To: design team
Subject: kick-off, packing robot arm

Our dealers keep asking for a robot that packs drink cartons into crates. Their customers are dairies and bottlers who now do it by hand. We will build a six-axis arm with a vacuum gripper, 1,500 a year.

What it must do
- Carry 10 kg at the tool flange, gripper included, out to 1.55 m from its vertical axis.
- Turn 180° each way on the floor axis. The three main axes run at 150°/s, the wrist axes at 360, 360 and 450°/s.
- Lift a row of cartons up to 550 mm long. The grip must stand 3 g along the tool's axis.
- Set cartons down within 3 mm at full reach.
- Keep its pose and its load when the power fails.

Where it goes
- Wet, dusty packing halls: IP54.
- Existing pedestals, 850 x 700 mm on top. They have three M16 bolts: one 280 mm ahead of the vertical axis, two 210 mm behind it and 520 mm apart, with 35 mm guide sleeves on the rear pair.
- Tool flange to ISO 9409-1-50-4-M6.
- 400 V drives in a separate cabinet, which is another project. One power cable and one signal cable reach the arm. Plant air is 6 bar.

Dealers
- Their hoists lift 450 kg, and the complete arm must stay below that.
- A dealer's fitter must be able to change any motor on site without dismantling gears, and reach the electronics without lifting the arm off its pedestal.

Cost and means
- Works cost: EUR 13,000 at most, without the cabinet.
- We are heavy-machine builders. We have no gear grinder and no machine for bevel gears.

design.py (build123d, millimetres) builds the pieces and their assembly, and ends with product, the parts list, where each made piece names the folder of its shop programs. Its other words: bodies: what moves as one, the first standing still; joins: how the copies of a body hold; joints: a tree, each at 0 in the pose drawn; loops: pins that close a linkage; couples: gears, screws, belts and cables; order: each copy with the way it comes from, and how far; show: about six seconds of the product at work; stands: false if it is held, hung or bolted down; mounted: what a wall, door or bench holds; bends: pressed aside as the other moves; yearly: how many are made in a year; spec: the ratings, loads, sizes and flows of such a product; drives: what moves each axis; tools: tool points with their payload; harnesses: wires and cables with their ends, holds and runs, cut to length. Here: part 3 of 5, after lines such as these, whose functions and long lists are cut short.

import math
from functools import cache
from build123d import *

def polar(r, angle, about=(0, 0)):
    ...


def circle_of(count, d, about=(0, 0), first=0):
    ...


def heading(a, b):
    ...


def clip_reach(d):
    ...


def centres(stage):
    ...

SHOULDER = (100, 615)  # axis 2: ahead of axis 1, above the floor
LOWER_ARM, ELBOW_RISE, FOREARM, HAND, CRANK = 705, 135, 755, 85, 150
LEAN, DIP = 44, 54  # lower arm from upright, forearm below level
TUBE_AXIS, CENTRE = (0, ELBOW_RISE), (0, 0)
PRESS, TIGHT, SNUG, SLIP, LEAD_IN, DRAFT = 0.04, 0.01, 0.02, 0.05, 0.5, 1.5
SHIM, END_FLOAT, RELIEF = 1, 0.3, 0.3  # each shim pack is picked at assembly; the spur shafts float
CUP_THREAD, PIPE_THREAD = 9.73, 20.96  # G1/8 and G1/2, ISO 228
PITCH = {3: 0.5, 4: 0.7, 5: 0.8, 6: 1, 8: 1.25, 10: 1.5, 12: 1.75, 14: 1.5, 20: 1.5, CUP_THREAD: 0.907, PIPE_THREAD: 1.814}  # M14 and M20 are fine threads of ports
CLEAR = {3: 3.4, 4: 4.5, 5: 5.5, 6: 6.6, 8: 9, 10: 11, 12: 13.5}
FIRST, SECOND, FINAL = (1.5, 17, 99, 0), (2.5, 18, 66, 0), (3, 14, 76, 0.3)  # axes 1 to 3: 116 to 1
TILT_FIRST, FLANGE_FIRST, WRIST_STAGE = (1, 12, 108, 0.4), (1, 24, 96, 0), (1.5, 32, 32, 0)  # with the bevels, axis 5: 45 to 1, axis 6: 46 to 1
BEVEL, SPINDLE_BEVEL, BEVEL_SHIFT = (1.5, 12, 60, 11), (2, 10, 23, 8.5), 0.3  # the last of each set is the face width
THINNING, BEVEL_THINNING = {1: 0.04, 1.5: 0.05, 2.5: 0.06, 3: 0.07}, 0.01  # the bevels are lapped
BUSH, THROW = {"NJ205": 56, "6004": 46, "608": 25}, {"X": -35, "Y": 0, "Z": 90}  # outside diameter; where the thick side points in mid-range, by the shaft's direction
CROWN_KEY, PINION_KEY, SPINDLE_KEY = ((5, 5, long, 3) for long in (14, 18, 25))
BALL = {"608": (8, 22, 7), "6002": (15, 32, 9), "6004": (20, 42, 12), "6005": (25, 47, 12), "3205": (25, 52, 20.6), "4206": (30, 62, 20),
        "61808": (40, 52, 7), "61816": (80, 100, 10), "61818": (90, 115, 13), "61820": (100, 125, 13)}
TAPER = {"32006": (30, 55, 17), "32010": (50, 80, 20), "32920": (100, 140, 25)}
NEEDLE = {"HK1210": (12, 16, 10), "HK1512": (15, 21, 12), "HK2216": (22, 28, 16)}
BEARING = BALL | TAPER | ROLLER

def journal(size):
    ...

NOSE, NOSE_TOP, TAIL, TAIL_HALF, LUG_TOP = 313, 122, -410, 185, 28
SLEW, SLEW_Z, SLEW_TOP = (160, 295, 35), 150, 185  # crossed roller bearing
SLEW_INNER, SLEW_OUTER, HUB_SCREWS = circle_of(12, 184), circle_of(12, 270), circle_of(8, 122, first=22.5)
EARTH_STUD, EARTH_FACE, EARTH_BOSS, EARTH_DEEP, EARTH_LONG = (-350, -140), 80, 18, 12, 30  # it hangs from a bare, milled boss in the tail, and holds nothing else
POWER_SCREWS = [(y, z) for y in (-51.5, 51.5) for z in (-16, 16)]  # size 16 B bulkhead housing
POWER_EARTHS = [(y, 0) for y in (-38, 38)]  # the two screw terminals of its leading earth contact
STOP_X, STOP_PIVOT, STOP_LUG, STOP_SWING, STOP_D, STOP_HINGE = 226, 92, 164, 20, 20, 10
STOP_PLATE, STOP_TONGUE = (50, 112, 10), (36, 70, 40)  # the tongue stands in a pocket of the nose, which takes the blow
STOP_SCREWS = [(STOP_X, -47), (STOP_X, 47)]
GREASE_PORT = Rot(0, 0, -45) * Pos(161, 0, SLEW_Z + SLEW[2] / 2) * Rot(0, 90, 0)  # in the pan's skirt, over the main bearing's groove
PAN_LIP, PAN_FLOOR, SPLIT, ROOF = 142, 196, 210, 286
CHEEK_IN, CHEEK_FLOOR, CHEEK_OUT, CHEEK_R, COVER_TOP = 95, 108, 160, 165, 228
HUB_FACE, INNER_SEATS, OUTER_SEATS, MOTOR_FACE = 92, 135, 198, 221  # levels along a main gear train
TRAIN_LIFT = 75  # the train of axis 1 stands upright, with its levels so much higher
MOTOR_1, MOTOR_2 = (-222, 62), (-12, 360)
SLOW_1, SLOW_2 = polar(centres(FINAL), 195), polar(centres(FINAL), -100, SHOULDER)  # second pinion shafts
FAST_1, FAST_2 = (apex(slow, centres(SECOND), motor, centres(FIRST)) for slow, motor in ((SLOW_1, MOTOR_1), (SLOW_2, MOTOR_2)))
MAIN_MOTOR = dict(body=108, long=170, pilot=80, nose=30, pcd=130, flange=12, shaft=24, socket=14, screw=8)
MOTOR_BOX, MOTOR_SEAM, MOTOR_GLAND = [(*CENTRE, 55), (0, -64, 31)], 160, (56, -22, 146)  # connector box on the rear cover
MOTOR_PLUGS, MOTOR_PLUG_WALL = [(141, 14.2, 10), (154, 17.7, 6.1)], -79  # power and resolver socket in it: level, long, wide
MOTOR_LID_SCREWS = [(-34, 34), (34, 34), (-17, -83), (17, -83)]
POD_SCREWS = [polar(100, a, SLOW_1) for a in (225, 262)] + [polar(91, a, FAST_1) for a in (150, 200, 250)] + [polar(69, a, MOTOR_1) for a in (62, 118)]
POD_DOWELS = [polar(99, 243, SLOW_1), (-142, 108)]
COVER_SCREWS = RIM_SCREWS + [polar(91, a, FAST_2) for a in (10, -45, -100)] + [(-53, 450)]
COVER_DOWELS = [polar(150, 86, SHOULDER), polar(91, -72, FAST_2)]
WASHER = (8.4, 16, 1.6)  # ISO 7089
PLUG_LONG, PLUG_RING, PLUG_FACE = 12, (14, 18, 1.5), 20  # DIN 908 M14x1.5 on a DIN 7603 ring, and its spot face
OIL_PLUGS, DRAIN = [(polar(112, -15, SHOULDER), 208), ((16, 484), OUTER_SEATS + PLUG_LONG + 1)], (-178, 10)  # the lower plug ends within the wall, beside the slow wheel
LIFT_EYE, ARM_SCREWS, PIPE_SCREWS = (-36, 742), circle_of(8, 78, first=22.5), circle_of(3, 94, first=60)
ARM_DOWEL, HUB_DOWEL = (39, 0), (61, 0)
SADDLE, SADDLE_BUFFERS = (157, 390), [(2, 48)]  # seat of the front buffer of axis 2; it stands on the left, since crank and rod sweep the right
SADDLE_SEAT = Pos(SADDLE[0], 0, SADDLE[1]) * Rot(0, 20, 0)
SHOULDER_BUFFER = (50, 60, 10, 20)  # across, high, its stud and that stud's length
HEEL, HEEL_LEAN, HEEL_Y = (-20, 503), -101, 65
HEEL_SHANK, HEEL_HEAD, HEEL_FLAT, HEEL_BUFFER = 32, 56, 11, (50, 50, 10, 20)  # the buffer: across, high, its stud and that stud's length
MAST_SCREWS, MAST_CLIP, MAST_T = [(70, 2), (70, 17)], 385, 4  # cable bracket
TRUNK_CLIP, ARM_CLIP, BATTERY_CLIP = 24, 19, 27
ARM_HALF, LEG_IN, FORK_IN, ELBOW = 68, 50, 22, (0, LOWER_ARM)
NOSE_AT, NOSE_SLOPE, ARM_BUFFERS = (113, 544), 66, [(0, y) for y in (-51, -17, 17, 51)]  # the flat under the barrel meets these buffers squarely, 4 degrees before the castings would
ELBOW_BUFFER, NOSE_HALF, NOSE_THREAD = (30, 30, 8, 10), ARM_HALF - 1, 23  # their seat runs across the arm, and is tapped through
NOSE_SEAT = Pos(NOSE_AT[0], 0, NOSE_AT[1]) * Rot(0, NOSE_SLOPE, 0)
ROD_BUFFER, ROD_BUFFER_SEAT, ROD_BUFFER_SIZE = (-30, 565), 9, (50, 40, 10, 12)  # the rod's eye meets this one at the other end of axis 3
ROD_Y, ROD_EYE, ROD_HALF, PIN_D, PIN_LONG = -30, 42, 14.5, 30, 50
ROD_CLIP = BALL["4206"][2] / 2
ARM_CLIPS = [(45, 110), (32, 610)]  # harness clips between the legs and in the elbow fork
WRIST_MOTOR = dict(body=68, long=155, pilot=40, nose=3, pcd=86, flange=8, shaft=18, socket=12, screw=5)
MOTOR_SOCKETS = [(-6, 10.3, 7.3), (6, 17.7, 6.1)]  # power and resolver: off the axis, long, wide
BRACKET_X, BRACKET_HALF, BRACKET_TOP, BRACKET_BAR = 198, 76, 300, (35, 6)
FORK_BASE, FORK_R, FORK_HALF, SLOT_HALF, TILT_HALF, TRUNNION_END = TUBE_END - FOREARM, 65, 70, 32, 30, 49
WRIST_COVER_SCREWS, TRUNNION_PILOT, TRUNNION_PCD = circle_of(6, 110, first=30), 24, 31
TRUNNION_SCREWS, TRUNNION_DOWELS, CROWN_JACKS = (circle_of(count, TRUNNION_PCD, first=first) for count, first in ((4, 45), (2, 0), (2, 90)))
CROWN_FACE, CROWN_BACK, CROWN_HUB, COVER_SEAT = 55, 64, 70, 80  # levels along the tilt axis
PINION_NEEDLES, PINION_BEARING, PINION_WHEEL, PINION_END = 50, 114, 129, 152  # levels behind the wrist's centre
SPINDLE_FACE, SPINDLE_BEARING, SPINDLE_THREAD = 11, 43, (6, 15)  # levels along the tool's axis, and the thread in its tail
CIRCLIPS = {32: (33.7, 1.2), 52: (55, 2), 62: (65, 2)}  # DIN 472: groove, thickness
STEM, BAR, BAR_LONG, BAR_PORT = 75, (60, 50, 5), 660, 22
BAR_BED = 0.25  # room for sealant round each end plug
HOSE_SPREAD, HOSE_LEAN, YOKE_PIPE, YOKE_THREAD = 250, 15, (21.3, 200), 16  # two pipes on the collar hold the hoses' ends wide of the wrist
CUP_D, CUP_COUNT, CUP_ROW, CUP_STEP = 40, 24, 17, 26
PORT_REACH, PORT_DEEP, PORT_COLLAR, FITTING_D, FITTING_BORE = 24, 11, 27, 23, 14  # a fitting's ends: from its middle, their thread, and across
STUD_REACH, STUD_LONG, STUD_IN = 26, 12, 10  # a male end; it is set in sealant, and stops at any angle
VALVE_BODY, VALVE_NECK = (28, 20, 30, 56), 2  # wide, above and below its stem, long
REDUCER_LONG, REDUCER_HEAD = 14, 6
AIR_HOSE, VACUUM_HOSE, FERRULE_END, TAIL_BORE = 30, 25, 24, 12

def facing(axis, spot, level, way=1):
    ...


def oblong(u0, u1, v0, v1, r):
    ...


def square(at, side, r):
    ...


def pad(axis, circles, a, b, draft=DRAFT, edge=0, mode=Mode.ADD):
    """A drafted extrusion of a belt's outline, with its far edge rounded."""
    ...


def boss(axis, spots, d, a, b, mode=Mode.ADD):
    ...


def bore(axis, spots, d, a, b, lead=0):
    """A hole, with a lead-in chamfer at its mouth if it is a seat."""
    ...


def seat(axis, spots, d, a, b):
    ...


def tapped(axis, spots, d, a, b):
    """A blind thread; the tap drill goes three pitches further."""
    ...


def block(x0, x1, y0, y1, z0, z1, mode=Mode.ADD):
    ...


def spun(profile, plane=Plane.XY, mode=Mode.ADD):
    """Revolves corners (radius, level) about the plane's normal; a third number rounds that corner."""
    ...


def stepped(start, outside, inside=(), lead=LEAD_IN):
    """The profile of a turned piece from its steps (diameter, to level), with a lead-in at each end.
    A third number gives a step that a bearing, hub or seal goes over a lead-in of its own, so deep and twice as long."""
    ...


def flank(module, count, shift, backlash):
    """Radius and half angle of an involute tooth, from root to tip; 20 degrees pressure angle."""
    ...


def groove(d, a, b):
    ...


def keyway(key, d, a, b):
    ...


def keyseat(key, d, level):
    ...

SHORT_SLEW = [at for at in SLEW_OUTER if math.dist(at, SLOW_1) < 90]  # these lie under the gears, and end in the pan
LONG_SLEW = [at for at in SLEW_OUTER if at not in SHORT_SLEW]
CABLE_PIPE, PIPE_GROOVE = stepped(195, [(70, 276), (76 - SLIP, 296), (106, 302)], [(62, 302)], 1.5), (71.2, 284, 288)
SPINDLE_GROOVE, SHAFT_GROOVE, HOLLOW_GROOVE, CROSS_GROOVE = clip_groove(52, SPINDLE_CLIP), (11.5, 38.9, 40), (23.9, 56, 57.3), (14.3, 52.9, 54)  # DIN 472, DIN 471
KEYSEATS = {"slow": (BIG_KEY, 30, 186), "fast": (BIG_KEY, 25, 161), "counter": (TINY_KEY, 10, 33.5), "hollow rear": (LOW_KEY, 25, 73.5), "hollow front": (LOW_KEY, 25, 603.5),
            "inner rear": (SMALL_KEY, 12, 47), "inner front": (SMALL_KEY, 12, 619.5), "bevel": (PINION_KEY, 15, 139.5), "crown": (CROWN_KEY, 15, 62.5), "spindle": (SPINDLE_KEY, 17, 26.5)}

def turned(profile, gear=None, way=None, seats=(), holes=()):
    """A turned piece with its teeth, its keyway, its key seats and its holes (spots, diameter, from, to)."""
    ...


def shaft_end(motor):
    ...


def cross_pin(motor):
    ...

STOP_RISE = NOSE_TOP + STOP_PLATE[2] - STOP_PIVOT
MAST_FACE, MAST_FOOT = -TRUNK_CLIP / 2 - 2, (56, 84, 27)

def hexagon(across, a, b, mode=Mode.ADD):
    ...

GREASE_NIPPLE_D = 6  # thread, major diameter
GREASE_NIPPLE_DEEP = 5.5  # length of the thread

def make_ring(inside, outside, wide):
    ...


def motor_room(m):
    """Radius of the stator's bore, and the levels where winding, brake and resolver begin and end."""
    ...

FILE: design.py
def make_motor_case(m):
    """Flange at level 0, shaft toward -z. The large motor has a connector box for its rear cover."""
    r, long, (gap, (a, b, c, d)) = m["body"] / 2, m["long"], motor_room(m)
    holes = circle_of(4, m["pcd"], first=45)
    with BuildPart() as case:
        nose = [(0, -m["nose"]), (m["pilot"] / 2 - 1, -m["nose"]), (m["pilot"] / 2 - SLIP / 2, 1 - m["nose"]), (m["pilot"] / 2 - SLIP / 2, 0)]
        collar = [(r, 0), (r, 0.14 * long), (r - 2, 0.16 * long), (r - 2, 0.74 * long), (r, 0.76 * long)]
        if m is MAIN_MOTOR:
            side, y, z = MOTOR_GLAND
            spun(nose + collar + [(r, MOTOR_SEAM), (0, MOTOR_SEAM)])
            pad("Z", square(CENTRE, 114, 14), 0, m["flange"], 0)
            pad("Z", MOTOR_BOX, MOTOR_SEAM, c + 1, 0, 4)
            boss("X", [(y, z)], 26, -side, side)
            pad("Z", [(-28, -14, 18), (-11, MOTOR_PLUG_WALL + 14, 14), (11, MOTOR_PLUG_WALL + 14, 14), (28, -14, 18)], c + 5, MOTOR_SEAM, 0, mode=Mode.SUBTRACT)
            bore("X", [(y, z)], 20, -side, side)
            boss("Z", [CENTRE], 0.55 * m["body"], c, MOTOR_SEAM)
            for level, across, high in MOTOR_PLUGS:
                block(-across / 2, across / 2, MOTOR_PLUG_WALL, MOTOR_PLUG_WALL - 9.5, level - high / 2, level + high / 2, Mode.SUBTRACT)
            bore("Z", MOTOR_LID_SCREWS, 4, MOTOR_SEAM, MOTOR_SEAM - 12)
            block(-10, 10, -100, -92, z - 3, z + 3)  # tie bridge
            block(-5, 5, -98, -95.5, 0, long, Mode.SUBTRACT)
        else:
            spun(nose + collar + [(r, long), (0, long)])
            for at in holes:
                pad("Z", [(*at, 6), (at[0] / 2, at[1] / 2, 7)], 0, m["flange"], 0)
            bore("Z", circle_of(2, 50), 4, long, long - 9)
            for y, across, wide in MOTOR_SOCKETS:
                block(-across / 2, across / 2, y - wide / 2, y + wide / 2, long - 6.5, long, Mode.SUBTRACT)
        bore("Z", holes, CLEAR[m["screw"]], 0, m["flange"])
        spun([(0, -m["nose"]), (m["shaft"] / 2 + 0.03, -m["nose"]), (m["shaft"] / 2 + 0.03, a), (gap, a), (gap, b), (0.8 * r, b), (0.8 * r, c), (0.5 * r, c), (0.5 * r, d), (0, d)], mode=Mode.SUBTRACT)
    return case.part


def make_motor_lid():
    with BuildPart() as lid:
        pad("Z", MOTOR_BOX, MOTOR_SEAM, MOTOR_SEAM + 6, 0, 2)
        pad("Z", [(*CENTRE, 27)], MOTOR_SEAM + 5, MAIN_MOTOR["long"], 20, 1)
        bore("Z", MOTOR_LID_SCREWS, CLEAR[4], MOTOR_SEAM, MOTOR_SEAM + 6)
        bore("Z", MOTOR_LID_SCREWS, 8, MOTOR_SEAM + 2, MOTOR_SEAM + 6)
    return lid.part


def make_motor_rotor(m):
    gap, (a, b, c, d) = motor_room(m)
    with BuildPart() as rotor:
        spun(stepped(shaft_end(m), [(m["shaft"], a + 0.1), (2 * gap - 1.2, b - 0.1), (m["shaft"], d - 1)]))
        bore("Z", [CENTRE], m["socket"], shaft_end(m), shaft_end(m) + 2 * m["socket"] + 1)
        bore("X", [(0, cross_pin(m)[1])], cross_pin(m)[0], -m["shaft"], m["shaft"])
    return rotor.part


def make_motor_brake(m):
    _, (a, b, c, d) = motor_room(m)
    return turned(stepped(b, [(0.7 * m["body"], b + 6), (0.8 * m["body"], c)], [(m["shaft"] + 0.06, c)]))


def make_motor_resolver(m):
    _, (a, b, c, d) = motor_room(m)
    return turned(stepped(c, [(0.5 * m["body"], d)], [(m["shaft"] + 0.6, d)]))

def bevel_teeth(module, count, mate, face, mesh=0):
    """Teeth on the cone about z whose apex is the origin, a quarter pitch off the direction of the mesh."""
    cone, reach = math.atan2(count, mate), module * math.hypot(count, mate) / 2
    virtual = count / math.cos(cone)
    side = flank(module, virtual, math.copysign(BEVEL_SHIFT, mate - count), BEVEL_THINNING)
    side = [(side[0][0] - 0.3, side[0][1])] + side[-5:]

    def on_cone(r, angle, scale):
        out, across = polar(r, angle)
        out -= module * virtual / 2
        return Vector(reach * math.sin(cone) + out * math.cos(cone), across, reach * math.cos(cone) - out * math.sin(cone)) * scale

    toe = 1 - face / reach
    tooth = Solid.make_loft([Wire.make_polygon([on_cone(r, way * h, k) for way in (1, -1) for r, h in side[::way]]) for k in (toe, 1)], True)
    add([Rot(0, 0, mesh + 360 * (k + 0.25) / count) * tooth for k in range(count)])


def root_cone(module, count, mate, face):
    """Toe and heel of a bevel gear's root cone, as (radius, level)."""
    cone, reach = math.atan2(count, mate), module * math.hypot(count, mate) / 2
    deep = module * (1.25 - math.copysign(BEVEL_SHIFT, mate - count))
    r, z = reach * math.sin(cone) - deep * math.cos(cone), reach * math.cos(cone) + deep * math.sin(cone)
    return [(r * k, z * k) for k in (0.99 - face / reach, 1.005)]


def bevel_wheel(stage):
    return stage[0], stage[2], stage[1], stage[3]


def make_bevel_pinion():
    """It runs in needles right behind its teeth: 2.7 kN at peak torque, of the 22 kN that they bear."""
    toe, heel = root_cone(*BEVEL)
    shank = stepped(PINION_NEEDLES - 1.5, [(22 - TIGHT, PINION_NEEDLES + 18), (20, PINION_BEARING - SHIM), (journal("6002"), PINION_END - 1)])
    with BuildPart() as gear:
        spun([(0, toe[1]), toe, heel, (heel[0], heel[1] + 1.5)] + shank[:-1])
        bevel_teeth(*BEVEL)
        keyseat(*KEYSEATS["bevel"])
        tapped("Z", [CENTRE], 5, PINION_END - 1, PINION_END - 12)
    return gear.part


def make_crown_wheel(flanged):
    """The wheel of axis 5 is screwed and dowelled to its trunnion, that of axis 6 keyed to the cross shaft. Two threads draw either off."""
    toe, heel = root_cone(*bevel_wheel(BEVEL))
    face, back, hub = (level - centres(WRIST_STAGE) for level in (CROWN_FACE, CROWN_BACK, CROWN_HUB))
    with BuildPart() as gear:
        if flanged:
            spun([(10.3, face + 3), (20, face + 3), (20, face), (24, face), (24, toe[1]), toe, heel, (heel[0], back), (10.3, back)])
            bore("Z", TRUNNION_SCREWS, CLEAR[5], face, back)
            bore("Z", TRUNNION_DOWELS, 5, face, back)
        else:
            spun([(7.5, face), (12.5, face), (12.5, toe[1]), toe, heel, (heel[0], back), (12.5, back), (12.5, hub), (7.5, hub)])
            keyway(CROWN_KEY, 15, face, hub)
        bevel_teeth(*bevel_wheel(BEVEL))
        bore("Z", CROWN_JACKS, 5, face, back)
    return gear.part


def make_cross_shaft():
    """The pinion is cut on it; the tips are turned down to pass the tilt housing's pilot bore."""
    toe, heel = root_cone(*SPINDLE_BEVEL)
    with BuildPart() as shaft:
        spun([(0, toe[1]), toe, heel] + stepped(25, [(15 - TIGHT, COVER_SEAT)])[1:-1])
        bevel_teeth(*SPINDLE_BEVEL, 90)
        groove(TRUNNION_PILOT - 0.4, 0, TILT_HALF)
        groove(*CROSS_GROOVE)
        keyseat(*KEYSEATS["crown"])
    return shaft.part


def make_spindle_wheel():
    toe, heel = root_cone(*bevel_wheel(SPINDLE_BEVEL))
    hub = SPINDLE_BEARING - SHIM
    with BuildPart() as gear:
        spun([(0, SPINDLE_FACE), (12, SPINDLE_FACE), (12, toe[1]), toe, heel, (heel[0], 18), (16, 18, 2), (16, hub), (13, hub), (13, hub - 2.5), (0, hub - 2.5)])
        bevel_teeth(*bevel_wheel(SPINDLE_BEVEL), -90)
        seat("Z", [CENTRE], 17, hub - 2.5, 0)
        keyway(SPINDLE_KEY, 17, 0, hub)
    return gear.part


def make_oil_plug():
    with BuildPart() as plug:
        spun(stepped(-PLUG_LONG, [(PLUG_RING[0], 0), (19, 3)]))
        hexagon(6, -4, 3, Mode.SUBTRACT)
    return plug.part


def make_buffer(d, high, stud=8, long=10):
    return turned([(0, -long), (stud / 2, -long), (stud / 2, 0), (d / 2, 0), (d / 2, high, 3), (0, high)])


def make_p_clip(d):
    """The tab lies on level 0 and points to +x; the eye runs along y over the origin."""
    with BuildPart() as clip:
        boss("Y", [(0, d / 2 + 2)], d + 4, -7.5, 7.5)
        block(0, clip_reach(d) + 7.5, -7.5, 7.5, 0, 2)
        bore("Y", [(0, d / 2 + 2.01)], d, -8, 8)
        bore("Z", [(clip_reach(d), 0)], 6.4, 0, 2)
    return clip.part


def make_gland(thread, cable, deep=11):
    with BuildPart() as gland:
        spun([(cable / 2, -deep), (thread / 2, -deep), (thread / 2, 0), (0.55 * thread, 0), (0.55 * thread, 0.5 * thread + 12, 3), (cable / 2, 0.5 * thread + 12)])
        hexagon(1.125 * thread, 0, 5)
        bore("Z", [CENTRE], cable, 0, 5)
    return gland.part


def make_blanking_plug():
    with BuildPart() as plug:
        spun(stepped(-6, [(20, 0), (24, 3)]))
        hexagon(8, -2, 3, Mode.SUBTRACT)
    return plug.part


def make_standoff():
    return make_ring(3, 5.4 + 2 * PRESS, 10)


def make_power_socket():
    with BuildPart() as socket:
        pad("Z", oblong(-56.5, 56.5, -21.5, 21.5, 4), 0, 4, 0)
        pad("Z", oblong(-46.5, 46.5, -21, 21, 4), 4, 28, 0)
        block(-42, 42, -17, 17, -12, 0)
        bore("Z", POWER_SCREWS, CLEAR[4], 0, 4)
        block(-42, 42, -17, 17, 14, 28, Mode.SUBTRACT)
        for y, _ in POWER_EARTHS:
            block(y - 1, y + 1, -5, 5, 14, 27)
        boss("Z", [(7 * i + 3.5, 7 * k + 3.5) for i in range(-5, 5) for k in range(-2, 2)], 2.5, 14, 24)
    return socket.part


def make_signal_socket():
    return turned(stepped(-14, [(20, 0), (28, 3), (23, 22)], [(0, 10), (19, 22)]))


def make_push_button():
    return turned(stepped(-20, [(9, -14), (12, 0), (14, 1.5), (9, 2.5)], lead=0.3))


def make_battery():
    return turned(stepped(-26, [(BATTERY_CLIP, 26)], lead=1))


def make_hose_fitting(hose):
    with BuildPart() as fitting:
        spun(stepped(-STUD_IN, [(PIPE_THREAD, 0), (22, 10), (hose + 3, FERRULE_END)]))
        hexagon(27, 0, 7)
        bore("Z", [CENTRE], TAIL_BORE, -STUD_IN, FERRULE_END)
    return fitting.part


def pipe_fitting(sockets, stud=None):
    """A forged body with a collared socket in each of these directions, and a male end in another."""
    ends = [Plane((0, 0, 0), z_dir=way) for way in sockets]
    with BuildPart() as fitting:
        Sphere(FITTING_D / 2 + 1, rotation=(45, 35, 0))
        for plane in ends:
            spun(stepped(1, [(FITTING_D, PORT_REACH - 9), (PORT_COLLAR, PORT_REACH, 0.8)], lead=1), plane)
        if stud:
            spun(stepped(1, [(FITTING_D, STUD_REACH - STUD_LONG), (PIPE_THREAD, STUD_REACH)], lead=1), Plane((0, 0, 0), z_dir=stud))
        Sphere(FITTING_BORE / 2 + 1, rotation=(45, 35, 0), mode=Mode.SUBTRACT)
        with Locations(ends):
            bore("Z", [CENTRE], FITTING_BORE, 1, PORT_REACH)
            seat("Z", [CENTRE], PIPE_THREAD, PORT_REACH, PORT_REACH - PORT_DEEP)
        if stud:
            with Locations(Plane((0, 0, 0), z_dir=stud)):
                bore("Z", [CENTRE], FITTING_BORE, 1, STUD_REACH)
    return fitting.part


FITTINGS = {"Pipe tee": ([(0, 0, 1), (0, 0, -1), (-1, 0, 0)], None), "Corner elbow": ([(-1, 0, 0), (0, 1, 0)], (0, 0, -1)), "Inlet elbow": ([(0, 0, 1)], (0, -1, 0)),
            "Yoke elbow": ([(0, 0, 1), (-1, 0, 0)], None)}


def make_pipe_plug(reducer=False):
    with BuildPart() as plug:
        spun(stepped(-REDUCER_LONG, [(PIPE_THREAD, 1)], lead=1))
        hexagon(27, 0, REDUCER_HEAD)
        if reducer:
            seat("Z", [CENTRE], CUP_THREAD, REDUCER_HEAD, -REDUCER_LONG)
    return plug.part


PUSH_IN = 14


def make_push_in_fitting():  # stud, body and collet are drawn as one
    with BuildPart() as fitting:
        spun(stepped(-6, [(CUP_THREAD, 0), (11, PUSH_IN)]))
        hexagon(13, 0, 7)
        bore("Z", [CENTRE], 4.2, -6, 0)
        bore("Z", [CENTRE], 6, 0, PUSH_IN)
    return fitting.part


def make_yoke_pipe():
    d, long = YOKE_PIPE
    return turned(stepped(0, [(PIPE_THREAD, YOKE_THREAD), (d, long - YOKE_THREAD), (PIPE_THREAD, long)], [(16, long)]))


def make_suction_cup():
    stud, lip = CUP_THREAD / 2, CUP_D / 2
    bellows = [(6.5, 20), (lip - 1.5, 26), (lip - 1.5, 28), (11, 34), (lip, 44)]
    with BuildPart() as cup:
        spun([(0, -7.5), (stud, -7.5), (stud, 0), (6.5, 0), *bellows, *((r - 2.4, z) for r, z in reversed(bellows)), (0, 20)])
        hexagon(14, 0, 12)
        bore("Z", [CENTRE], 4, -7.5, 20)
    return cup.part


def make_earth_stud():
    with BuildPart() as stud:
        spun(stepped(-EARTH_LONG, [(6, 0)], lead=0.6))
        hexagon(3, -3.5, 0, Mode.SUBTRACT)
    return stud.part


def make_bar_plug():
    wide, high, wall = BAR
    x, y = (size / 2 - wall - BAR_BED for size in (wide, high))
    with BuildPart() as plug:
        pad("Z", oblong(-wide / 2, wide / 2, -high / 2, high / 2, 3), 0, 5, 0, 2)
        block(-x, x, -y, y, -14, 0)
        block(3 - x, x - 3, 3 - y, y - 3, -14, 0, Mode.SUBTRACT)
    return plug.part


def make_ejector():
    with BuildPart() as ejector:
        spun([(6, -STUD_IN), (PIPE_THREAD / 2, -STUD_IN), (PIPE_THREAD / 2, 0), (15, 0), (15, 60), (21, 110), (21, 226, 3), (6, 226)])
        boss("Y", [(0, 125)], 14, 0, 28)
        bore("Y", [(0, 125)], 5, 0, 28)
    return ejector.part


def make_air_reservoir():
    stud = PIPE_THREAD / 2
    with BuildPart() as reservoir:
        spun([(0, -STUD_IN), (stud, -STUD_IN), (stud, 14), (16, 24), (16, 198, 3), (0, 198), (0, 195), (14.5, 195), (14.5, 26), (6, 14), (0, 14)])
        hexagon(24, 0, 8)
        bore("Z", [CENTRE], 8, -STUD_IN, 14)
    return reservoir.part


VALVE_FEEDS, VALVE_BLOW_OFF = [(8, 42), (-8, 42)], (7, 16)  # its push-in outlets


def make_solenoid_valve():
    wide, above, below, long = VALVE_BODY
    with BuildPart() as valve:
        pad("Z", oblong(-wide / 2, wide / 2, -above, below, 3), 0, long, 0, 2)
        boss("Z", [CENTRE], PIPE_THREAD, 0, -STUD_LONG)
        bore("Z", [CENTRE], 8, -STUD_LONG, 20)
    return valve.part


def make_vacuum_switch():
    with BuildPart() as switch:
        spun(stepped(-8, [(CUP_THREAD, 0), (16, 32)]))
        hexagon(17, 0, 6)
        bore("Z", [CENTRE], 3, -8, 4)
    return switch.part


def make_needle_bearing(d, outside, wide):
    return make_ring(d + 0.04, outside + PRESS / 2, wide)  # a drawn cup comes oversize


# ================================================================ parts list
ORANGE, STEEL = "#e23a14 paint", "ground steel"
IRON, LIGHT, CASE_STEEL, TOUGH, BAR_ALLOY = "ductile iron", "aluminium A356", "case-hardening steel 16MnCr5", "alloy steel 42CrMo4", "aluminium 6061-T6"
MADE = [
    (IRON, ORANGE, ["Foot", "Oil pan", "Gear housing", "Lower arm", "Crank", "Parallel rod", "Forearm tube"]),
    (LIGHT, ORANGE, ["Left shoulder cover", "Right shoulder cover", "Elbow housing", "Gear case", "Connection box", "Box lid", "Wrist fork"]),
    (CASE_STEEL, STEEL, ["Fixed wheel", "Shoulder wheel", "Slow pinion shaft", "Slow wheel", "Fast pinion shaft", "Fast wheel", "Main motor pinion", "Roll motor pinion",
                         "Tilt motor pinion", "Flange motor pinion", "Roll wheel", "Countershaft", "Counter wheel", "Inner shaft wheel", "Hollow shaft wheel",
                         "Hollow shaft pinion", "Inner shaft pinion", "Wrist wheel"]),
    (TOUGH, "steel", ["Shoulder shaft", "Hollow shaft", "Drive trunnion", "Hollow trunnion", "Tool flange", "Slow shaft bush", "Fast shaft bush", "Countershaft bush"]),
    ("hardened shaft steel", STEEL, ["Inner shaft"]),
    ("steel C45", "steel", ["Pinion spacer", "Cable pipe"]),
    ("steel C45", ORANGE, ["Tilt housing"]),
    (TOUGH, "blackened steel", ["Stop pin", "Stop holder", "Pivot pin", "Buffer post"]),
    (BAR_ALLOY, ORANGE, ["Elbow cap", "Wrist cover"]),
    (BAR_ALLOY, "#1c1c1e anodised aluminium", ["Gripper stem", "Gripper bar"]),
    ("aluminium 6061-T4", "aluminium", ["Hose bracket"]),
    ("mild steel S235", "zinc steel", ["Cable bracket", "Bottom cover", "Board tray"]),
    ("mild steel S235", ORANGE, ["Connector plate"]),
    ("FR4", "green", ["Measuring board"]),
    ("acetal (POM)", "black plastic", ["Union collar"]),
    ("mild steel S235", "blackened steel", ["Torque stay"]),
]
PIECES = {name: {"folder": name.lower().replace(" ", "_"), "material": material, "finish": finish} for material, finish, names in MADE for name in names}


def thread(d, a, b, male=True, at=CENTRE, pitch=None):
    return {"male": male, "d": d, "pitch": pitch or PITCH[d], "from": [*at, a], "to": [*at, b]}


def buy(name, sold_as, material, finish, grams=None, threads=(), **more):
    PIECES[name] = {"bought": sold_as, "material": material, "finish": finish, **({"grams": grams} if grams else {}), **({"threads": list(threads)} if threads else {}), **more}


for size, rating, masses in (("Main", "400 V 2.2 kW, 7 N m, 4.8 A, 3000 rpm", (5600, 1900, 900, 150)), ("Wrist", "400 V 0.4 kW, 1.3 N m, 1.2 A, 3000 rpm (6000 at most)", (1350, 600, 300, 80))):
    for part, finish, grams in zip(("", " rotor", " brake", " resolver"), (ORANGE, "steel", "blackened steel", "copper"), masses):
        buy(f"{size} motor{part}", f"AC servo motor {rating}, with shaft seal, resolver and 24 V brake", "steel", finish, grams)
PIECES["Wrist motor"]["threads"] = [thread(4, WRIST_MOTOR["long"], WRIST_MOTOR["long"] - 9, False, at) for at in circle_of(2, 50)]
PIECES["Main motor"]["threads"] = [thread(4, MOTOR_SEAM, MOTOR_SEAM - 12, False, at) for at in MOTOR_LID_SCREWS] + [
    {"male": False, "d": 20, "pitch": 1.5, "from": [side * MOTOR_GLAND[0], *MOTOR_GLAND[1:]], "to": [side * 46, *MOTOR_GLAND[1:]]} for side in (1, -1)]
buy("Main motor lid", "lid of the large servo's connector box, with gasket", "aluminium", ORANGE)
buy("Motor gland", "cable gland M20x1.5", "PA6", ORANGE, threads=[thread(20, 0, -7)])
buy("Blanking plug", "blanking plug M20x1.5 with sealing ring", "PA6", ORANGE, threads=[thread(20, 0, -6)])
for ring, grams, threads in (("outer", 6546, []), ("inner", 4854, [thread(10, SLEW[2], 0, False, at) for at in SLEW_INNER])):
    buy(f"Main bearing {ring} ring", "bolted crossed roller bearing 160 x 295 x 35, sealed both sides, static 173 kN", "bearing steel", STEEL, grams, threads)
# The bevels are no stock parts: a gear cutter makes them to this drawing and laps them in pairs
for name, threads in (("Bevel pinion", [thread(5, PINION_END - 1, PINION_END - 12, False)]), ("Crown wheel", []), ("Flanged crown wheel", [])):
    buy(name, "lapped bevel gear set 5:1, module 1.5, 12 and 60 teeth, hardened", "steel", STEEL, threads=threads)
for name in ("Cross shaft", "Spindle wheel"):
    buy(name, "lapped bevel gear set 2.3:1, module 2, 10 and 23 teeth, hardened", "steel", STEEL)
buy("Grease nipple", "grease nipple M6, DIN 71412 A, straight", "zinc steel", "zinc steel", 3.1, [thread(GREASE_NIPPLE_D, -GREASE_NIPPLE_DEEP, 0)])
buy("Stop boot", "stepped rubber bush 20 x 48 x 24", "rubber", "black rubber")
buy("Cover gasket", "self-adhesive closed-cell EPDM foam strip 7 x 3", "foam", "black rubber")
buy("Oil plug", "screw plug DIN908 M14x1.5, steel, hexagon socket 6", "steel", ORANGE, threads=[thread(14, -2.25, -PLUG_LONG)])
buy("Sealing ring", "flat sealing ring DIN 7603 14 x 18 x 1.5, copper, for M14", "copper", "copper")
buy("Toothed washer", "serrated lock washer DIN 6798 A M6", "spring steel", "zinc steel")  # its teeth are left off
buy("Elbow buffer", "solid polyurethane buffer 30 x 30, 75 Shore A, 0.5 kN/mm, 35 J, stud M8", "rubber", "black rubber", 39, [thread(ELBOW_BUFFER[2], 0, -ELBOW_BUFFER[3])])
buy("Rod buffer", "solid polyurethane buffer 50 x 40, 85 Shore A, 1.8 kN/mm, 170 J, stud M10", "rubber", "#d8501e rubber", 135, [thread(ROD_BUFFER_SIZE[2], 0, -ROD_BUFFER_SIZE[3])])
buy("Heel buffer", "solid polyurethane buffer 50 x 50, 90 Shore A, 2 kN/mm, 300 J, stud M10", "rubber", "black rubber", 165, [thread(HEEL_BUFFER[2], 0, -HEEL_BUFFER[3])])
buy("Shoulder buffer", "solid polyurethane buffer 50 x 60, 90 Shore A, 1.7 kN/mm, 360 J, stud M10", "rubber", "black rubber", 190, [thread(SHOULDER_BUFFER[2], 0, -SHOULDER_BUFFER[3])])
for name, d in (("Trunk clip", TRUNK_CLIP), ("Arm clip", ARM_CLIP), ("Battery clip", BATTERY_CLIP)):
    buy(name, f"cable clamp for {d} mm, 15 wide, one screw M6", "PA6", "black plastic")
for name, d, pitch, deep in (("Harness gland", 32, 1.5, 11), ("Valve gland", 12, 1.5, 11), ("Signal socket", 20, 1.5, 14), ("Brake button", 12, 0.75, 14)):
    sold_as = {"Signal socket": "M23 panel socket, 12 pins", "Brake button": "sealed push button for a 12 mm hole, 1 changeover, 24 V 2 A"}.get(name, f"cable gland M{d}x1.5")
    material, finish = ("PA6", "black plastic") if "gland" in name else ("brass", "nickel")
    buy(name, sold_as, material, finish, threads=[thread(d, 0, -deep, pitch=pitch)])
    buy(name + " nut", f"panel nut M{d}x{pitch}", material, finish, threads=[thread(d, 4, 0, False, pitch=pitch)])
buy("Power socket", "heavy-duty bulkhead socket size 16 B, 40 pins, 500 V 16 A", "aluminium", "grey paint", 210)
buy("Standoff", "self-clinching standoff M3x10 for a 5.4 mm hole", "steel", "zinc steel", threads=[thread(3, 10, 3, False)])
buy("Clinch stud", "self-clinching stud M6x15, flush ribbed head", "steel", "zinc steel", threads=[thread(6, 15, 3.5)])
buy("Rivet nut", "closed blind rivet nut M6, knurled, small head", "steel", "zinc steel", threads=[thread(6, -1, -20, False)])
buy("Pipe grommet", "split multi-hole sealing insert for a 62 mm bore", "rubber NBR", "black rubber")
buy("Battery", "lithium backup battery 3.6 V, size C, sleeved, with lead", "plastic", "blue plastic", 55)
for name, hose_size in (("Air fitting", AIR_HOSE), ("Vacuum fitting", VACUUM_HOSE)):
    buy(name, f"hose fitting G1/2 with ferrule for a hose {hose_size} x 19, steel", "steel", "zinc steel", 60, [thread(PIPE_THREAD, 0, -STUD_IN)])
for (name, (sockets, stud)), sold_as in zip(FITTINGS.items(), ("equal tee G1/2, female", "side outlet elbow G1/2, one male and two female ends", "street elbow G1/2, 90 degrees", "equal elbow G1/2, female")):
    ports = [(way, PORT_REACH, PORT_DEEP, False) for way in sockets] + [(stud, STUD_REACH, STUD_LONG, True)] * bool(stud)
    metal = "aluminium" if name == "Yoke elbow" else "brass"  # what rides on the wrist is kept light
    buy(name, f"{sold_as}, {metal}, 10 bar", metal, metal,
        threads=[{**thread(PIPE_THREAD, 0, 0, male), "from": [reach * v for v in way], "to": [(reach - long) * v for v in way]} for way, reach, long, male in ports])
buy("Pipe plug", "hexagon head plug G1/2, steel", "steel", "zinc steel", threads=[thread(PIPE_THREAD, 0, -REDUCER_LONG)])
buy("Reducing bush", "hexagon reducing bush G1/2 to G1/8, steel", "steel", "zinc steel", threads=[thread(PIPE_THREAD, 0, -REDUCER_LONG), thread(CUP_THREAD, REDUCER_HEAD, -REDUCER_LONG, False)])
buy("Push-in fitting", "straight push-in fitting G1/8, 6 mm tube, 10 bar", "brass", "nickel", 13, [thread(CUP_THREAD, 0, -6)])
buy("Yoke pipe", "barrel nipple G1/2 x 200, aluminium, black anodised", "aluminium", "#1c1c1e anodised aluminium",
    threads=[thread(PIPE_THREAD, YOKE_THREAD, 0), thread(PIPE_THREAD, YOKE_PIPE[1] - YOKE_THREAD, YOKE_PIPE[1])])
PIECES.update({"Union O-ring": {"bought": "ORING 63x3", "material": "rubber NBR"}, "Stem O-ring": {"bought": "ORING 27x2.5", "material": "rubber NBR"}, "Sunk screw M4x8": {"bought": "ISO10642 M4x8"}})
buy("Suction cup", "bellows suction cup 40 mm, 1.5 folds, silicone, G1/8 male, 42 N at -0.6 bar, with flow check valve", "silicone", "#8e1420 rubber", 22, [thread(CUP_THREAD, 0, -7.5)])
buy("Bar plug", "end plug for tube 60 x 50 x 5, to be bonded", "ABS", "black plastic")
buy("Ejector", "in-line vacuum ejector with silencer and non-return valve, 6 bar, draws to -0.85 bar, G1/2", "plastic", "#a9b6c0 plastic", 260, [thread(PIPE_THREAD, 0, -STUD_IN)])
buy("Air reservoir", "air reservoir 0.1 l, 16 bar, G1/2", "aluminium", "#6f7d88 paint", 120, [thread(PIPE_THREAD, 0, -STUD_IN)])
buy("Solenoid valve", "twin 2/2 poppet solenoid valve 24 V 2 W, no exhaust port, inlet G1/2: normally open to two push-in outlets, normally shut and vacuum-tight to a third", "aluminium", "#4c4c52 paint", 150, [thread(PIPE_THREAD, 0, -STUD_LONG)])
buy("Support ring", "spacer ring 30 x 40 x 6, ground", "steel", STEEL)
for d, thick in ((12, 1), (15, 1), (25, 1.2)):
    buy(f"Shaft circlip {d}", f"circlip for shafts DIN 471 {d} x {thick}", "spring steel", "blackened steel", flexible=True)
buy("Vacuum switch", "vacuum switch, closes at -0.6 bar, 24 V, G1/8, with lead", "brass", "nickel", 45, [thread(CUP_THREAD, 0, -8)])
buy("Spindle washer", "extra large washer ISO 7094 M6", "steel", "zinc steel")
buy("Pinion washer", "extra large washer ISO 7094 M5", "steel", "zinc steel")
PIECES.update({"Washer M8": {"bought": "ISO7089 M8"}, "Earth stud": {"bought": f"ISO4026 M6x{EARTH_LONG}"}, "Earth nut": {"bought": "ISO4032 M6"}})
PIECES.update({"Lock nut M6": {"bought": "ISO7040 M6"}, "Lock nut M4": {"bought": "ISO10511 M4"}, "Pipe O-ring": {"bought": "ORING 71x3", "material": "rubber NBR"}})


def make_main_bearing_ring(outer):
    mid, half, high = 113.75, 9.9, SLEW[2]
    edge, rim = mid + (0.25 if outer else -0.25), SLEW[outer] / 2
    track = [(edge, high / 2 - half), (mid + half + 0.05 * outer, high / 2), (edge, high / 2 + half)]
    holes = [(SLEW_OUTER, CLEAR[10], 0, high), (SLEW_OUTER, 17.5, 0, 10.8)] if outer else [(SLEW_INNER, 10, 0, high)]
    with BuildPart() as ring:
        add(turned([(rim, 0), (edge, 0), *track, (edge, high), (rim, high)], holes=holes))
        if outer:  # grease groove, and its way to the rollers
            groove(SLEW[1] - 3, high / 2 - 2, high / 2 + 2)
            with Locations(Pos(0, 0, -SLEW_Z) * GREASE_PORT):
                bore("Z", [CENTRE], 3, 0, -42)
    return ring.part


# ================================================================ frames of the links
BASE = Rot(0, 0, 180)
ARM = BASE * Pos(SHOULDER[0], 0, SHOULDER[1]) * Rot(0, LEAN, 0)
LEVER = ARM * Rot(0, DIP - LEAN, 0)
ROD = LEVER * Pos(-CRANK, ROD_Y, 0) * Rot(0, LEAN - DIP, 0)
UPPER = ARM * Pos(0, 0, LOWER_ARM) * Rot(0, DIP - LEAN, 0)
TUBE = UPPER * Pos(0, 0, ELBOW_RISE)
WRIST = TUBE * Pos(FOREARM, 0, 0)
TILT = WRIST * Rot(0, 180 - DIP, 0)  # its z is the tool's axis, and points down
TOOL = TILT * Pos(0, 0, HAND)
GRIPPER = TOOL * Pos(0, 0, STEM + BAR[1] / 2)
FLIP = Rot(180, 0, 0)
PLACES, BODIES, JOINS, JOINTS, COUPLES, ORDER = {}, {"foot": []}, [], [], [], []
LOOPS, MOTORS = [{"between": ["rod", "upper arm"], "at": list((ROD * Pos(0, 0, LOWER_ARM)).position), "axis": [0, 1, 0]}], {}


def on(frame, axis, spot, level, way=1):
    return frame * facing(axis, spot, level, way).location


def each(frame, axis, spots, level, way=1):
    return [on(frame, axis, spot, level, way) for spot in spots]


def where(frame, x=0, y=0, z=0):
    return [round(v, 3) for v in (frame * Pos(x, y, z)).position]


def toward(frame, x=0, y=0, z=1):
    return [round(v, 6) for v in ((frame * Pos(x, y, z)).position - frame.position).normalized()]


def fit(steps, piece, body, places, way=1, travel=300, press=None, path=None, glue=None):
    """Places copies on a body, as the next step of assembly. They come along their own z (1 or -1), or along a given direction."""
    places = places if isinstance(places, list) else [places]
    names = [f"{piece}-{len(PLACES.get(piece, [])) + k + 1}" for k in range(len(places))]
    PLACES.setdefault(piece, []).extend(places)
    BODIES.setdefault(body, []).extend(names)
    JOINS.extend([name, press or glue, "press" if press else "glue"] for name in names if press or glue)
    move = {"path": path} if path else {"from": way if isinstance(way, list) else toward(places[0], z=way), "travel": travel}
    steps.append({"put": list(names), **(move if steps else {})})
    return names[0]


def together(steps, count):
    """The last steps bring the parts of one bought unit."""
    for _ in range(count - 1):
        more = steps.pop()["put"]
        steps[-1]["put"] += more


def bring(steps, name, group, way=None, travel=400, path=None):
    steps += [{"group": name, "steps": group}, {"put": ["@" + name], **({"path": path} if path else {"from": way, "travel": travel})}]


def screws(steps, d, long, body, places, aside=None, past=0):
    """Class 12.9, set with thread locker; in aluminium tightened as class 8.8. aside: a frame, away from whose z each screw is held before it goes in;
    past: it is held only so far off, and comes along its own axis past what overhangs it."""
    PIECES[f"Screw M{d}x{long}"] = {"bought": f"ISO4762 M{d}x{long}"}
    if aside is None:
        return fit(steps, f"Screw M{d}x{long}", body, places, travel=long + 200)
    for place in places:
        x, y, _ = (aside.inverse() * place).position
        moves = [(long + 3, toward(place)), (past or 200, toward(aside, x, y, 0))] + [(200, toward(place))] * (past > 0)
        fit(steps, f"Screw M{d}x{long}", body, place, path=[[far * v for v in way] for far, way in moves])


def dowels(steps, d, long, body, places, host, way=1):
    PIECES[f"Dowel {d}x{long}"] = {"bought": f"ISO2338 {d}x{long}"}
    return fit(steps, f"Dowel {d}x{long}", body, places, way, press=host)


def locating_pins(steps, d, long, body, places, host):
    """A round dowel locates the piece. A diamond pin, its lands across the line between the two, only clocks it."""
    first, second = places
    dowels(steps, d, long, body, first, host)
    buy(f"Diamond pin {d}x{long}", f"diamond locating pin {d} x {long}, shank p6, hardened and ground", "steel", STEEL)
    fit(steps, f"Diamond pin {d}x{long}", body, second * Rot(0, 0, heading(CENTRE, where(second.inverse() * first))), press=host)


def grooved_pin(steps, d, long, body, place, host):
    buy(f"Grooved pin {d}x{long}", f"grooved pin ISO 8740 {d} x {long}", "steel", "steel")  # its three ridges are drawn as an even oversize
    fit(steps, f"Grooved pin {d}x{long}", body, place, press=host)


def shim(steps, d, outside, body, place, way=1):
    buy(f"Shim {d}x{outside}", f"shim rings {d} x {outside}, a pack of 0.5 to 1.5 in steps of 0.025", "steel", "steel")
    fit(steps, f"Shim {d}x{outside}", body, place, way)


def key(steps, name, body, frame, shaft, out=None):
    size, d, level = KEYSEATS[name]
    piece = "Key {}x{}x{}".format(*size)
    buy(piece, "parallel key DIN 6885 A {} x {} x {}, heat-treated".format(*size), TOUGH, "steel")
    path = out and [[4 * v for v in toward(frame, 1, 0, 0)], [100 * v for v in toward(frame, z=out)]]
    fit(steps, piece, body, frame * Pos(d / 2 - size[3], 0, level), toward(frame, 1, 0, 0), 40, shaft, path)


def bearing(steps, size, place, outer, inner, way=1):
    """outer and inner: the body of each ring, and the copy that it is pressed to, if any."""
    kind = "tapered roller bearing" if size in TAPER else "double-row ball bearing" if size[0] in "34" else "deep groove ball bearing"
    kind = "sealed " * (size in ("4206", "61820")) + kind  # these two run outside the gear rooms
    for ring, (body, host) in (("outer", outer), ("inner", inner)):
        buy(f"Bearing {size} {ring} ring", "{} {}, {} x {} x {}".format(kind, size, *BEARING[size]), "bearing steel 100Cr6", STEEL)
        fit(steps, f"Bearing {size} {ring} ring", body, place, way, press=host)
    together(steps, 2)


def loose_ring(steps, size, ring, body, place, host, way=1):
    """Roller bearings come apart: each ring is pressed to its own piece, and no force passes through the rollers."""
    buy(f"Bearing {size} {ring} ring", "{} roller bearing {}, {} x {} x {}".format("tapered" if size in TAPER else "cylindrical", size, *BEARING[size]), "bearing steel 100Cr6", STEEL)
    fit(steps, f"Bearing {size} {ring} ring", body, place, way, press=host)


def needles(steps, size, body, place, host, way=1):
    buy(f"Needle bearing {size}", "drawn cup needle bearing {}, {} x {} x {}".format(size, *NEEDLE[size]), "bearing steel 100Cr6", STEEL)
    fit(steps, f"Needle bearing {size}", body, place, way, press=host)


def seal(steps, size, body, place, host, way=1):
    buy("Lip seal {}x{}x{}".format(*size), "rotary shaft seal {} x {} x {}, type A, nbr".format(*size), "rubber NBR", "black rubber")
    fit(steps, "Lip seal {}x{}x{}".format(*size), body, place, way, press=host)


def oil_plug(steps, body, places, piece="Oil plug"):
    for place in places:
        fit(steps, "Sealing ring", body, place)
        fit(steps, piece, body, place * Pos(0, 0, PLUG_RING[2]))


def circlip(steps, d, body, place):
    buy(f"Circlip {d}", f"internal circlip DIN 472 {d} x {CIRCLIPS[d][1]}", "spring steel", "blackened steel", flexible=True)
    fit(steps, f"Circlip {d}", body, place)


def hinge(name, carrier, body, place, limits=None, **more):
    JOINTS.append({"name": name, "type": "hinge", "on": carrier, "moves": body, "at": where(place), "axis": toward(place), **({"range": limits} if limits else {}), **more})


def couple(follows, drive, ratio, *between):
    COUPLES.append({"follows": follows, "drive": drive, "ratio": ratio, "between": list(between)})


def keyed(body, carrier, shaft, frame, name):
    """A wheel whose turning is counted on another link than its shaft's: the key ties the two, so it turns with both axes."""
    _, d, level = KEYSEATS[name]
    hinge(body, carrier, body, frame * Pos(0, 0, level))
    LOOPS.append({"between": [shaft, body], "at": where(frame, d / 2, 0, level), "axis": toward(frame)})


def meshed(at, turn, count, other, other_count):
    """How far a gear at `other` is turned so that it meshes with the one at `at`."""
    line = heading(at, other)
    return (line + 180 + 180 / other_count - (turn - line) * count / other_count) % (360 / other_count)


def motor(steps, axis, size, pinion_piece, carrier, place, rotor_place):
    """Fits a motor with its pinion; gives the pinion's name."""
    m, unit, body = MAIN_MOTOR if size == "Main" else WRIST_MOTOR, [], f"rotor {axis}"
    case = fit(unit, f"{size} motor", carrier, place)
    fit(unit, f"{size} motor brake", carrier, place)
    fit(unit, f"{size} motor resolver", carrier, place)
    rotor = fit(unit, f"{size} motor rotor", body, rotor_place)
    together(unit, 4)
    name = fit(unit, pinion_piece, body, rotor_place, -1, glue=rotor)
    grooved_pin(unit, cross_pin(m)[0], m["shaft"], body, on(rotor_place, "X", (0, cross_pin(m)[1]), -m["shaft"] / 2), rotor)
    bring(steps, f"motor {axis}", unit, toward(place))
    holes = each(place, "Z", circle_of(4, m["pcd"], first=45), m["flange"])
    if size == "Main":
        screws(steps, m["screw"], 25, carrier, holes, place, past=3)
    else:
        screws(steps, m["screw"], 16, carrier, holes)
    hinge(f"motor {axis}", carrier, body, place)
    MOTORS[axis] = (case, rotor, place)
    return name


# ================================================================ axes 1 to 3
# Their trains share one oil bath; the elbow's gear room with its barrel is a second, and the wrist a third.
# Liquid sealant closes all joint faces, motor flanges, lids and plates, and isn't drawn
def roller_places(frame, spot):
    return frame * Pos(*spot, INNER_SEATS) * FLIP, frame * Pos(*spot, OUTER_SEATS)


def train_seats(steps, frame, along, spots, outer, host):
    """The eccentric bushes of both pinion shafts at the inner or the outer end, and the roller bearing's outer ring."""
    for speed, size, spot in (("Fast", "6004", spots[2]), ("Slow", "NJ205", spots[1])):
        place = frame * Pos(*spot, OUTER_SEATS if outer else INNER_SEATS - BEARING[size][2]) * Rot(0, 0, THROW[along])
        bush = fit(steps, f"{speed} shaft bush", "housing", place, -1 if outer else 1, glue=host)
    loose_ring(steps, "NJ205", "outer", "housing", roller_places(frame, spots[1])[outer], bush, -1)


def main_train(steps, axis, frame, spots, turn, big_wheel, drive, sign):
    """Sets in the two pinion shafts with their wheels and bearings. Gives the fast wheel and the rotor's place."""
    centre, slow, fast, at = spots
    slow_turn = meshed(centre, turn, FINAL[2], slow, FINAL[1])
    fast_turn = meshed(slow, slow_turn, SECOND[2], fast, SECOND[1])
    made, pair = {}, []
    for speed, spot, angle in (("fast", fast, fast_turn), ("slow", slow, slow_turn)):
        place, body, unit = frame * Pos(*spot) * Rot(0, 0, angle), f"{speed} shaft {axis}", []
        shaft = fit(unit, f"{speed.title()} pinion shaft", body, place)
        key(unit, speed, body, place, shaft)
        made[speed] = shaft, fit(unit, f"{speed.title()} wheel", body, place, 1 if speed == "slow" else -1, press=shaft)
        for ring in roller_places(frame, spot):
            if speed == "fast":
                bearing(unit, "6004", ring, ("housing", None), (body, shaft))
            else:
                loose_ring(unit, "NJ205", "inner", body, ring, shaft)
        bring(pair, body, unit, toward(frame, slow[0] - fast[0], slow[1] - fast[1], 0), 200)
        hinge(body, "housing", body, place * Pos(0, 0, CHEEK_OUT))
    bring(steps, f"pinion shafts {axis}", pair, toward(frame))  # meshed in a fixture and set in together, as the slow wheel lies between the fast shaft's wheel and bearing
    couple(f"slow shaft {axis}", drive, sign * FINAL[2] / FINAL[1], made["slow"][0], big_wheel)
    couple(f"fast shaft {axis}", f"slow shaft {axis}", -SECOND[2] / SECOND[1], made["fast"][0], made["slow"][1])
    return made["fast"][1], frame * Pos(*at, MOTOR_FACE) * Rot(0, 0, meshed(fast, fast_turn, FIRST[2], at, FIRST[1]))


def main_motor(axis, place, fast_wheel, rotor_place):
    couple(f"motor {axis}", f"fast shaft {axis}", -FIRST[2] / FIRST[1], motor(ORDER, axis, "Main", "Main motor pinion", "housing", place, rotor_place), fast_wheel)


hinge("axis 1", "foot", "housing", BASE * Pos(0, 0, SLEW_Z + SLEW[2] / 2), [-180, 180])
hinge("axis 2", "housing", "lower arm", on(ARM, "Y", CENTRE, 0), [-100 - LEAN, 110 - LEAN])
hinge("axis 3", "lower arm", "upper arm", on(UPPER, "Y", CENTRE, 0), [-60 + LEAN - DIP, 65 + LEAN - DIP])
hinge("axis 4", "upper arm", "forearm", on(TUBE, "X", CENTRE, BRACKET_X), [-200, 200])
hinge("axis 5", "forearm", "hand", on(WRIST, "Y", CENTRE, 0), [-120 - 90 + DIP, 120 - 90 + DIP])
hinge("axis 6", "hand", "tool", TOOL, [-400, 400])
for joint in JOINTS:  # while one axis runs, the drives hold the other five
    joint["after"] = {other["name"]: 0 for other in JOINTS if other is not joint}
hinge("crank", "housing", "crank", on(ARM, "Y", CENTRE, -HUB_FACE))
hinge("rod", "crank", "rod", on(ROD, "Y", CENTRE, 0))

fit(ORDER, "Foot", "foot", BASE)
stop, STOP = [], BASE * Pos(STOP_X, 0, STOP_PIVOT)
fit(stop, "Stop holder", "foot", BASE * Pos(STOP_X, 0, NOSE_TOP))
fit(stop, "Stop pin", "stop pin", STOP)

grooved_pin(stop, STOP_HINGE, 35, "foot", on(STOP, "X", CENTRE, -17.5), "Stop holder-1")
bring(ORDER, "stop", stop, toward(BASE))
screws(ORDER, 8, 20, "foot", each(BASE, "Z", STOP_SCREWS, NOSE_TOP + STOP_PLATE[2]))
fit(ORDER, "Stop boot", "stop pin", STOP * Pos(0, 0, STOP_RISE), press="Stop pin-1")
hinge("stop pin", "foot", "stop pin", on(STOP, "X", CENTRE, 0), [-STOP_SWING, STOP_SWING], slack=True)  # the pan tips it to either side, which gives axis 1 its full turn

pan = []
fit(pan, "Oil pan", "housing", BASE)
fit(pan, "Main bearing outer ring", "housing", BASE * Pos(0, 0, SLEW_Z), -1)
fit(pan, "Main bearing inner ring", "foot", BASE * Pos(0, 0, SLEW_Z), -1)
together(pan, 2)
screws(pan, 10, 35, "housing", each(BASE, "Z", SHORT_SLEW, SLEW_Z + 10.8, -1))
seal(pan, (150, 180, 15), "housing", BASE * Pos(0, 0, SPLIT - 15), "Oil pan-1")
oil_plug(pan, "housing", [on(BASE, "Z", DRAIN, SLEW_TOP, -1)])
upright, spots = BASE * Pos(0, 0, TRAIN_LIFT), (CENTRE, SLOW_1, FAST_1, MOTOR_1)
train_seats(pan, upright, "Z", spots, False, "Oil pan-1")
fit(pan, "Grease nipple", "housing", BASE * GREASE_PORT)
fit(pan, "Fixed wheel", "foot", BASE)
seal(pan, (70, 90, 10), "foot", BASE * Pos(0, 0, 224), "Fixed wheel-1")
train = main_train(pan, 1, upright, spots, 0, "Fixed wheel-1", "axis 1", 1)
locating_pins(pan, 8, 20, "housing", each(BASE, "Z", POD_DOWELS, SPLIT - 8), "Oil pan-1")
housing = []
fit(housing, "Gear housing", "housing", BASE)
train_seats(housing, upright, "Z", spots, True, "Gear housing-1")
bring(pan, "gear housing", housing, toward(BASE))
screws(pan, 10, 70, "housing", each(BASE, "Z", LONG_SLEW, SLEW_Z + 10.8, -1))
screws(pan, 8, 25, "housing", each(BASE, "Z", POD_SCREWS, PAN_FLOOR + 1, -1))
bring(ORDER, "gear unit", pan, toward(BASE))
screws(ORDER, 10, 40, "foot", each(BASE, "Z", SLEW_INNER, SLEW_Z - 20, -1))
screws(ORDER, 12, 70, "foot", each(BASE, "Z", HUB_SCREWS, SLEW_Z - 16, -1))
dowels(ORDER, 10, 80, "foot", on(BASE, "Z", HUB_DOWEL, 130), "Foot-1", -1)
ROOF_TOP, pipe, mast = MOTOR_FACE + TRAIN_LIFT, [], []
fit(pipe, "Cable pipe", "housing", BASE)
fit(pipe, "Pipe O-ring", "housing", BASE * Pos(0, 0, sum(PIPE_GROOVE[1:]) / 2), -1)
bring(ORDER, "pipe", pipe, toward(BASE))
screws(ORDER, 6, 16, "housing", each(BASE, "Z", PIPE_SCREWS, ROOF_TOP + 6))
fit(mast, "Cable bracket", "housing", BASE * Pos(0, 0, ROOF_TOP))
fit(mast, "Clinch stud", "housing", on(BASE, "Y", (clip_reach(TRUNK_CLIP), MAST_CLIP), MAST_FACE - MAST_T), -1, press="Cable bracket-1")
bring(ORDER, "cable bracket", mast, toward(BASE))
screws(ORDER, 6, 12, "housing", each(BASE, "Z", MAST_SCREWS, ROOF_TOP + MAST_T))
main_motor(1, BASE * Pos(*MOTOR_1, ROOF_TOP) * Rot(0, 0, 180), *train)
fit(ORDER, "Shoulder buffer", "housing", each(BASE * SADDLE_SEAT, "Z", SADDLE_BUFFERS, 0))
POST = on(BASE, "Y", HEEL, 0) * Rot(0, 0, HEEL_LEAN)
fit(ORDER, "Buffer post", "housing", POST, path=[where(BASE, y=CHEEK_IN - CHEEK_OUT - 2), where(BASE, x=-400, z=100)], press="Gear housing-1")
fit(ORDER, "Heel buffer", "housing", on(POST, "X", (0, HEEL_Y), HEEL_FLAT))

arm = []
fit(arm, "Lower arm", "lower arm", ARM)
for (x, z), side, long in zip(ARM_CLIPS, (1, -1), (20, 50)):  # they stand as studs for the harness clips
    screws(arm, 6, long, "lower arm", on(ARM, "Y", (x + clip_reach(ARM_CLIP), z), side * (ARM_HALF - 7), side))
fit(arm, "Elbow buffer", "lower arm", each(ARM * NOSE_SEAT, "Z", ARM_BUFFERS, 0))
fit(arm, "Rod buffer", "lower arm", on(ARM, "X", ROD_BUFFER, ROD_BUFFER_SEAT, -1))
bearing(arm, "61820", on(ARM, "Y", CENTRE, BALL["61820"][2] - ARM_HALF, -1), ("lower arm", None), ("crank", "Crank-1"))
fit(arm, "Crank", "crank", LEVER, toward(ARM, 0, -1, 0))
rod = []
fit(rod, "Parallel rod", "rod", ROD)
for at, body in ((CENTRE, "crank"), (ELBOW, "upper arm")):
    bearing(rod, "4206", on(ROD, "Y", at, -10), ("rod", "Parallel rod-1"), (body, None))
    fit(rod, "Support ring", body, on(ROD, "Y", at, -16), -1)
    circlip(rod, 62, "rod", on(ROD, "Y", at, ROD_CLIP))
bring(arm, "rod", rod, toward(ARM, -1, 0, 0))


def pivot(steps, body, place, long=60):
    fit(steps, "Pivot pin", body, place)
    screws(steps, 10, long, body, place * Pos(0, 0, PIN_LONG - 6))


pivot(arm, "crank", on(ROD, "Y", CENTRE, 10 - PIN_LONG))
bring(ORDER, "lower arm", arm, toward(BASE), 500)

for axis, side, body, link, angle, hub, cover in ((2, 1, "lower arm", ARM, LEAN, "Lower arm-1", "Left shoulder cover"), (3, -1, "crank", LEVER, DIP, "Crank-1", "Right shoulder cover")):
    shaft, across = on(link, "Y", CENTRE, 0, side), on(BASE, "Y", CENTRE, 0, side)
    spots = [(x, -side * z) for x, z in (SHOULDER, SLOW_2, FAST_2, MOTOR_2)]
    inner_taper, outer_taper = shaft * Pos(0, 0, INNER_SEATS - TAPER["32920"][2]), shaft * Pos(0, 0, OUTER_SEATS + TAPER["32010"][2]) * FLIP
    axle, lid = [], []
    train_seats(ORDER, across, "Y", spots, False, "Gear housing-1")
    seal(ORDER, (100, 120, 12), "housing", shaft * Pos(0, 0, CHEEK_IN + 2), "Gear housing-1")
    loose_ring(ORDER, "32920", "outer", "housing", inner_taper, "Gear housing-1")
    loose_ring(axle, "32920", "inner", body, inner_taper, fit(axle, "Shoulder shaft", body, shaft))
    bring(ORDER, f"shoulder shaft {axis}", axle, toward(shaft))
    big_wheel = fit(ORDER, "Shoulder wheel", body, shaft)
    dowels(ORDER, 10, 80, body, on(shaft, "Z", ARM_DOWEL, CHEEK_OUT - 82), hub)
    screws(ORDER, 12, 90, body, each(shaft, "Z", ARM_SCREWS, CHEEK_OUT))
    train = main_train(ORDER, axis, across, spots, side * angle, big_wheel, "axis 2" if axis == 2 else "crank", -side)
    shim(ORDER, 50, 58, body, shaft * Pos(0, 0, OUTER_SEATS - SHIM))  # preloads the two taper bearings; the cone over it lifts off by hand
    loose_ring(ORDER, "32010", "inner", body, outer_taper, None, -1)
    locating_pins(ORDER, 8, 20, "housing", each(BASE, "Y", COVER_DOWELS, side * (CHEEK_OUT - 10), side), "Gear housing-1")
    fit(lid, cover, "housing", BASE)
    loose_ring(lid, "32010", "outer", "housing", outer_taper, cover + "-1")
    train_seats(lid, across, "Y", spots, True, cover + "-1")
    bring(ORDER, cover.lower(), lid, toward(shaft))
    fit(ORDER, "Washer M8", "housing", each(BASE, "Y", COVER_SCREWS, side * (CHEEK_OUT + 20), side))
    screws(ORDER, 8, 35, "housing", each(BASE, "Y", COVER_SCREWS, side * (CHEEK_OUT + 20 + WASHER[2]), side))
    oil_plug(ORDER, "housing", [on(BASE, "Y", at, side * level, side) for at, level in OIL_PLUGS])
    main_motor(axis, on(BASE, "Y", MOTOR_2, side * MOTOR_FACE, side) * Rot(0, 0, 90 + 90 * side), *train)

# ================================================================ upper arm, axis 4 and the drives of the wrist
upper, ALONG = [], on(TUBE, "X", CENTRE, 0)
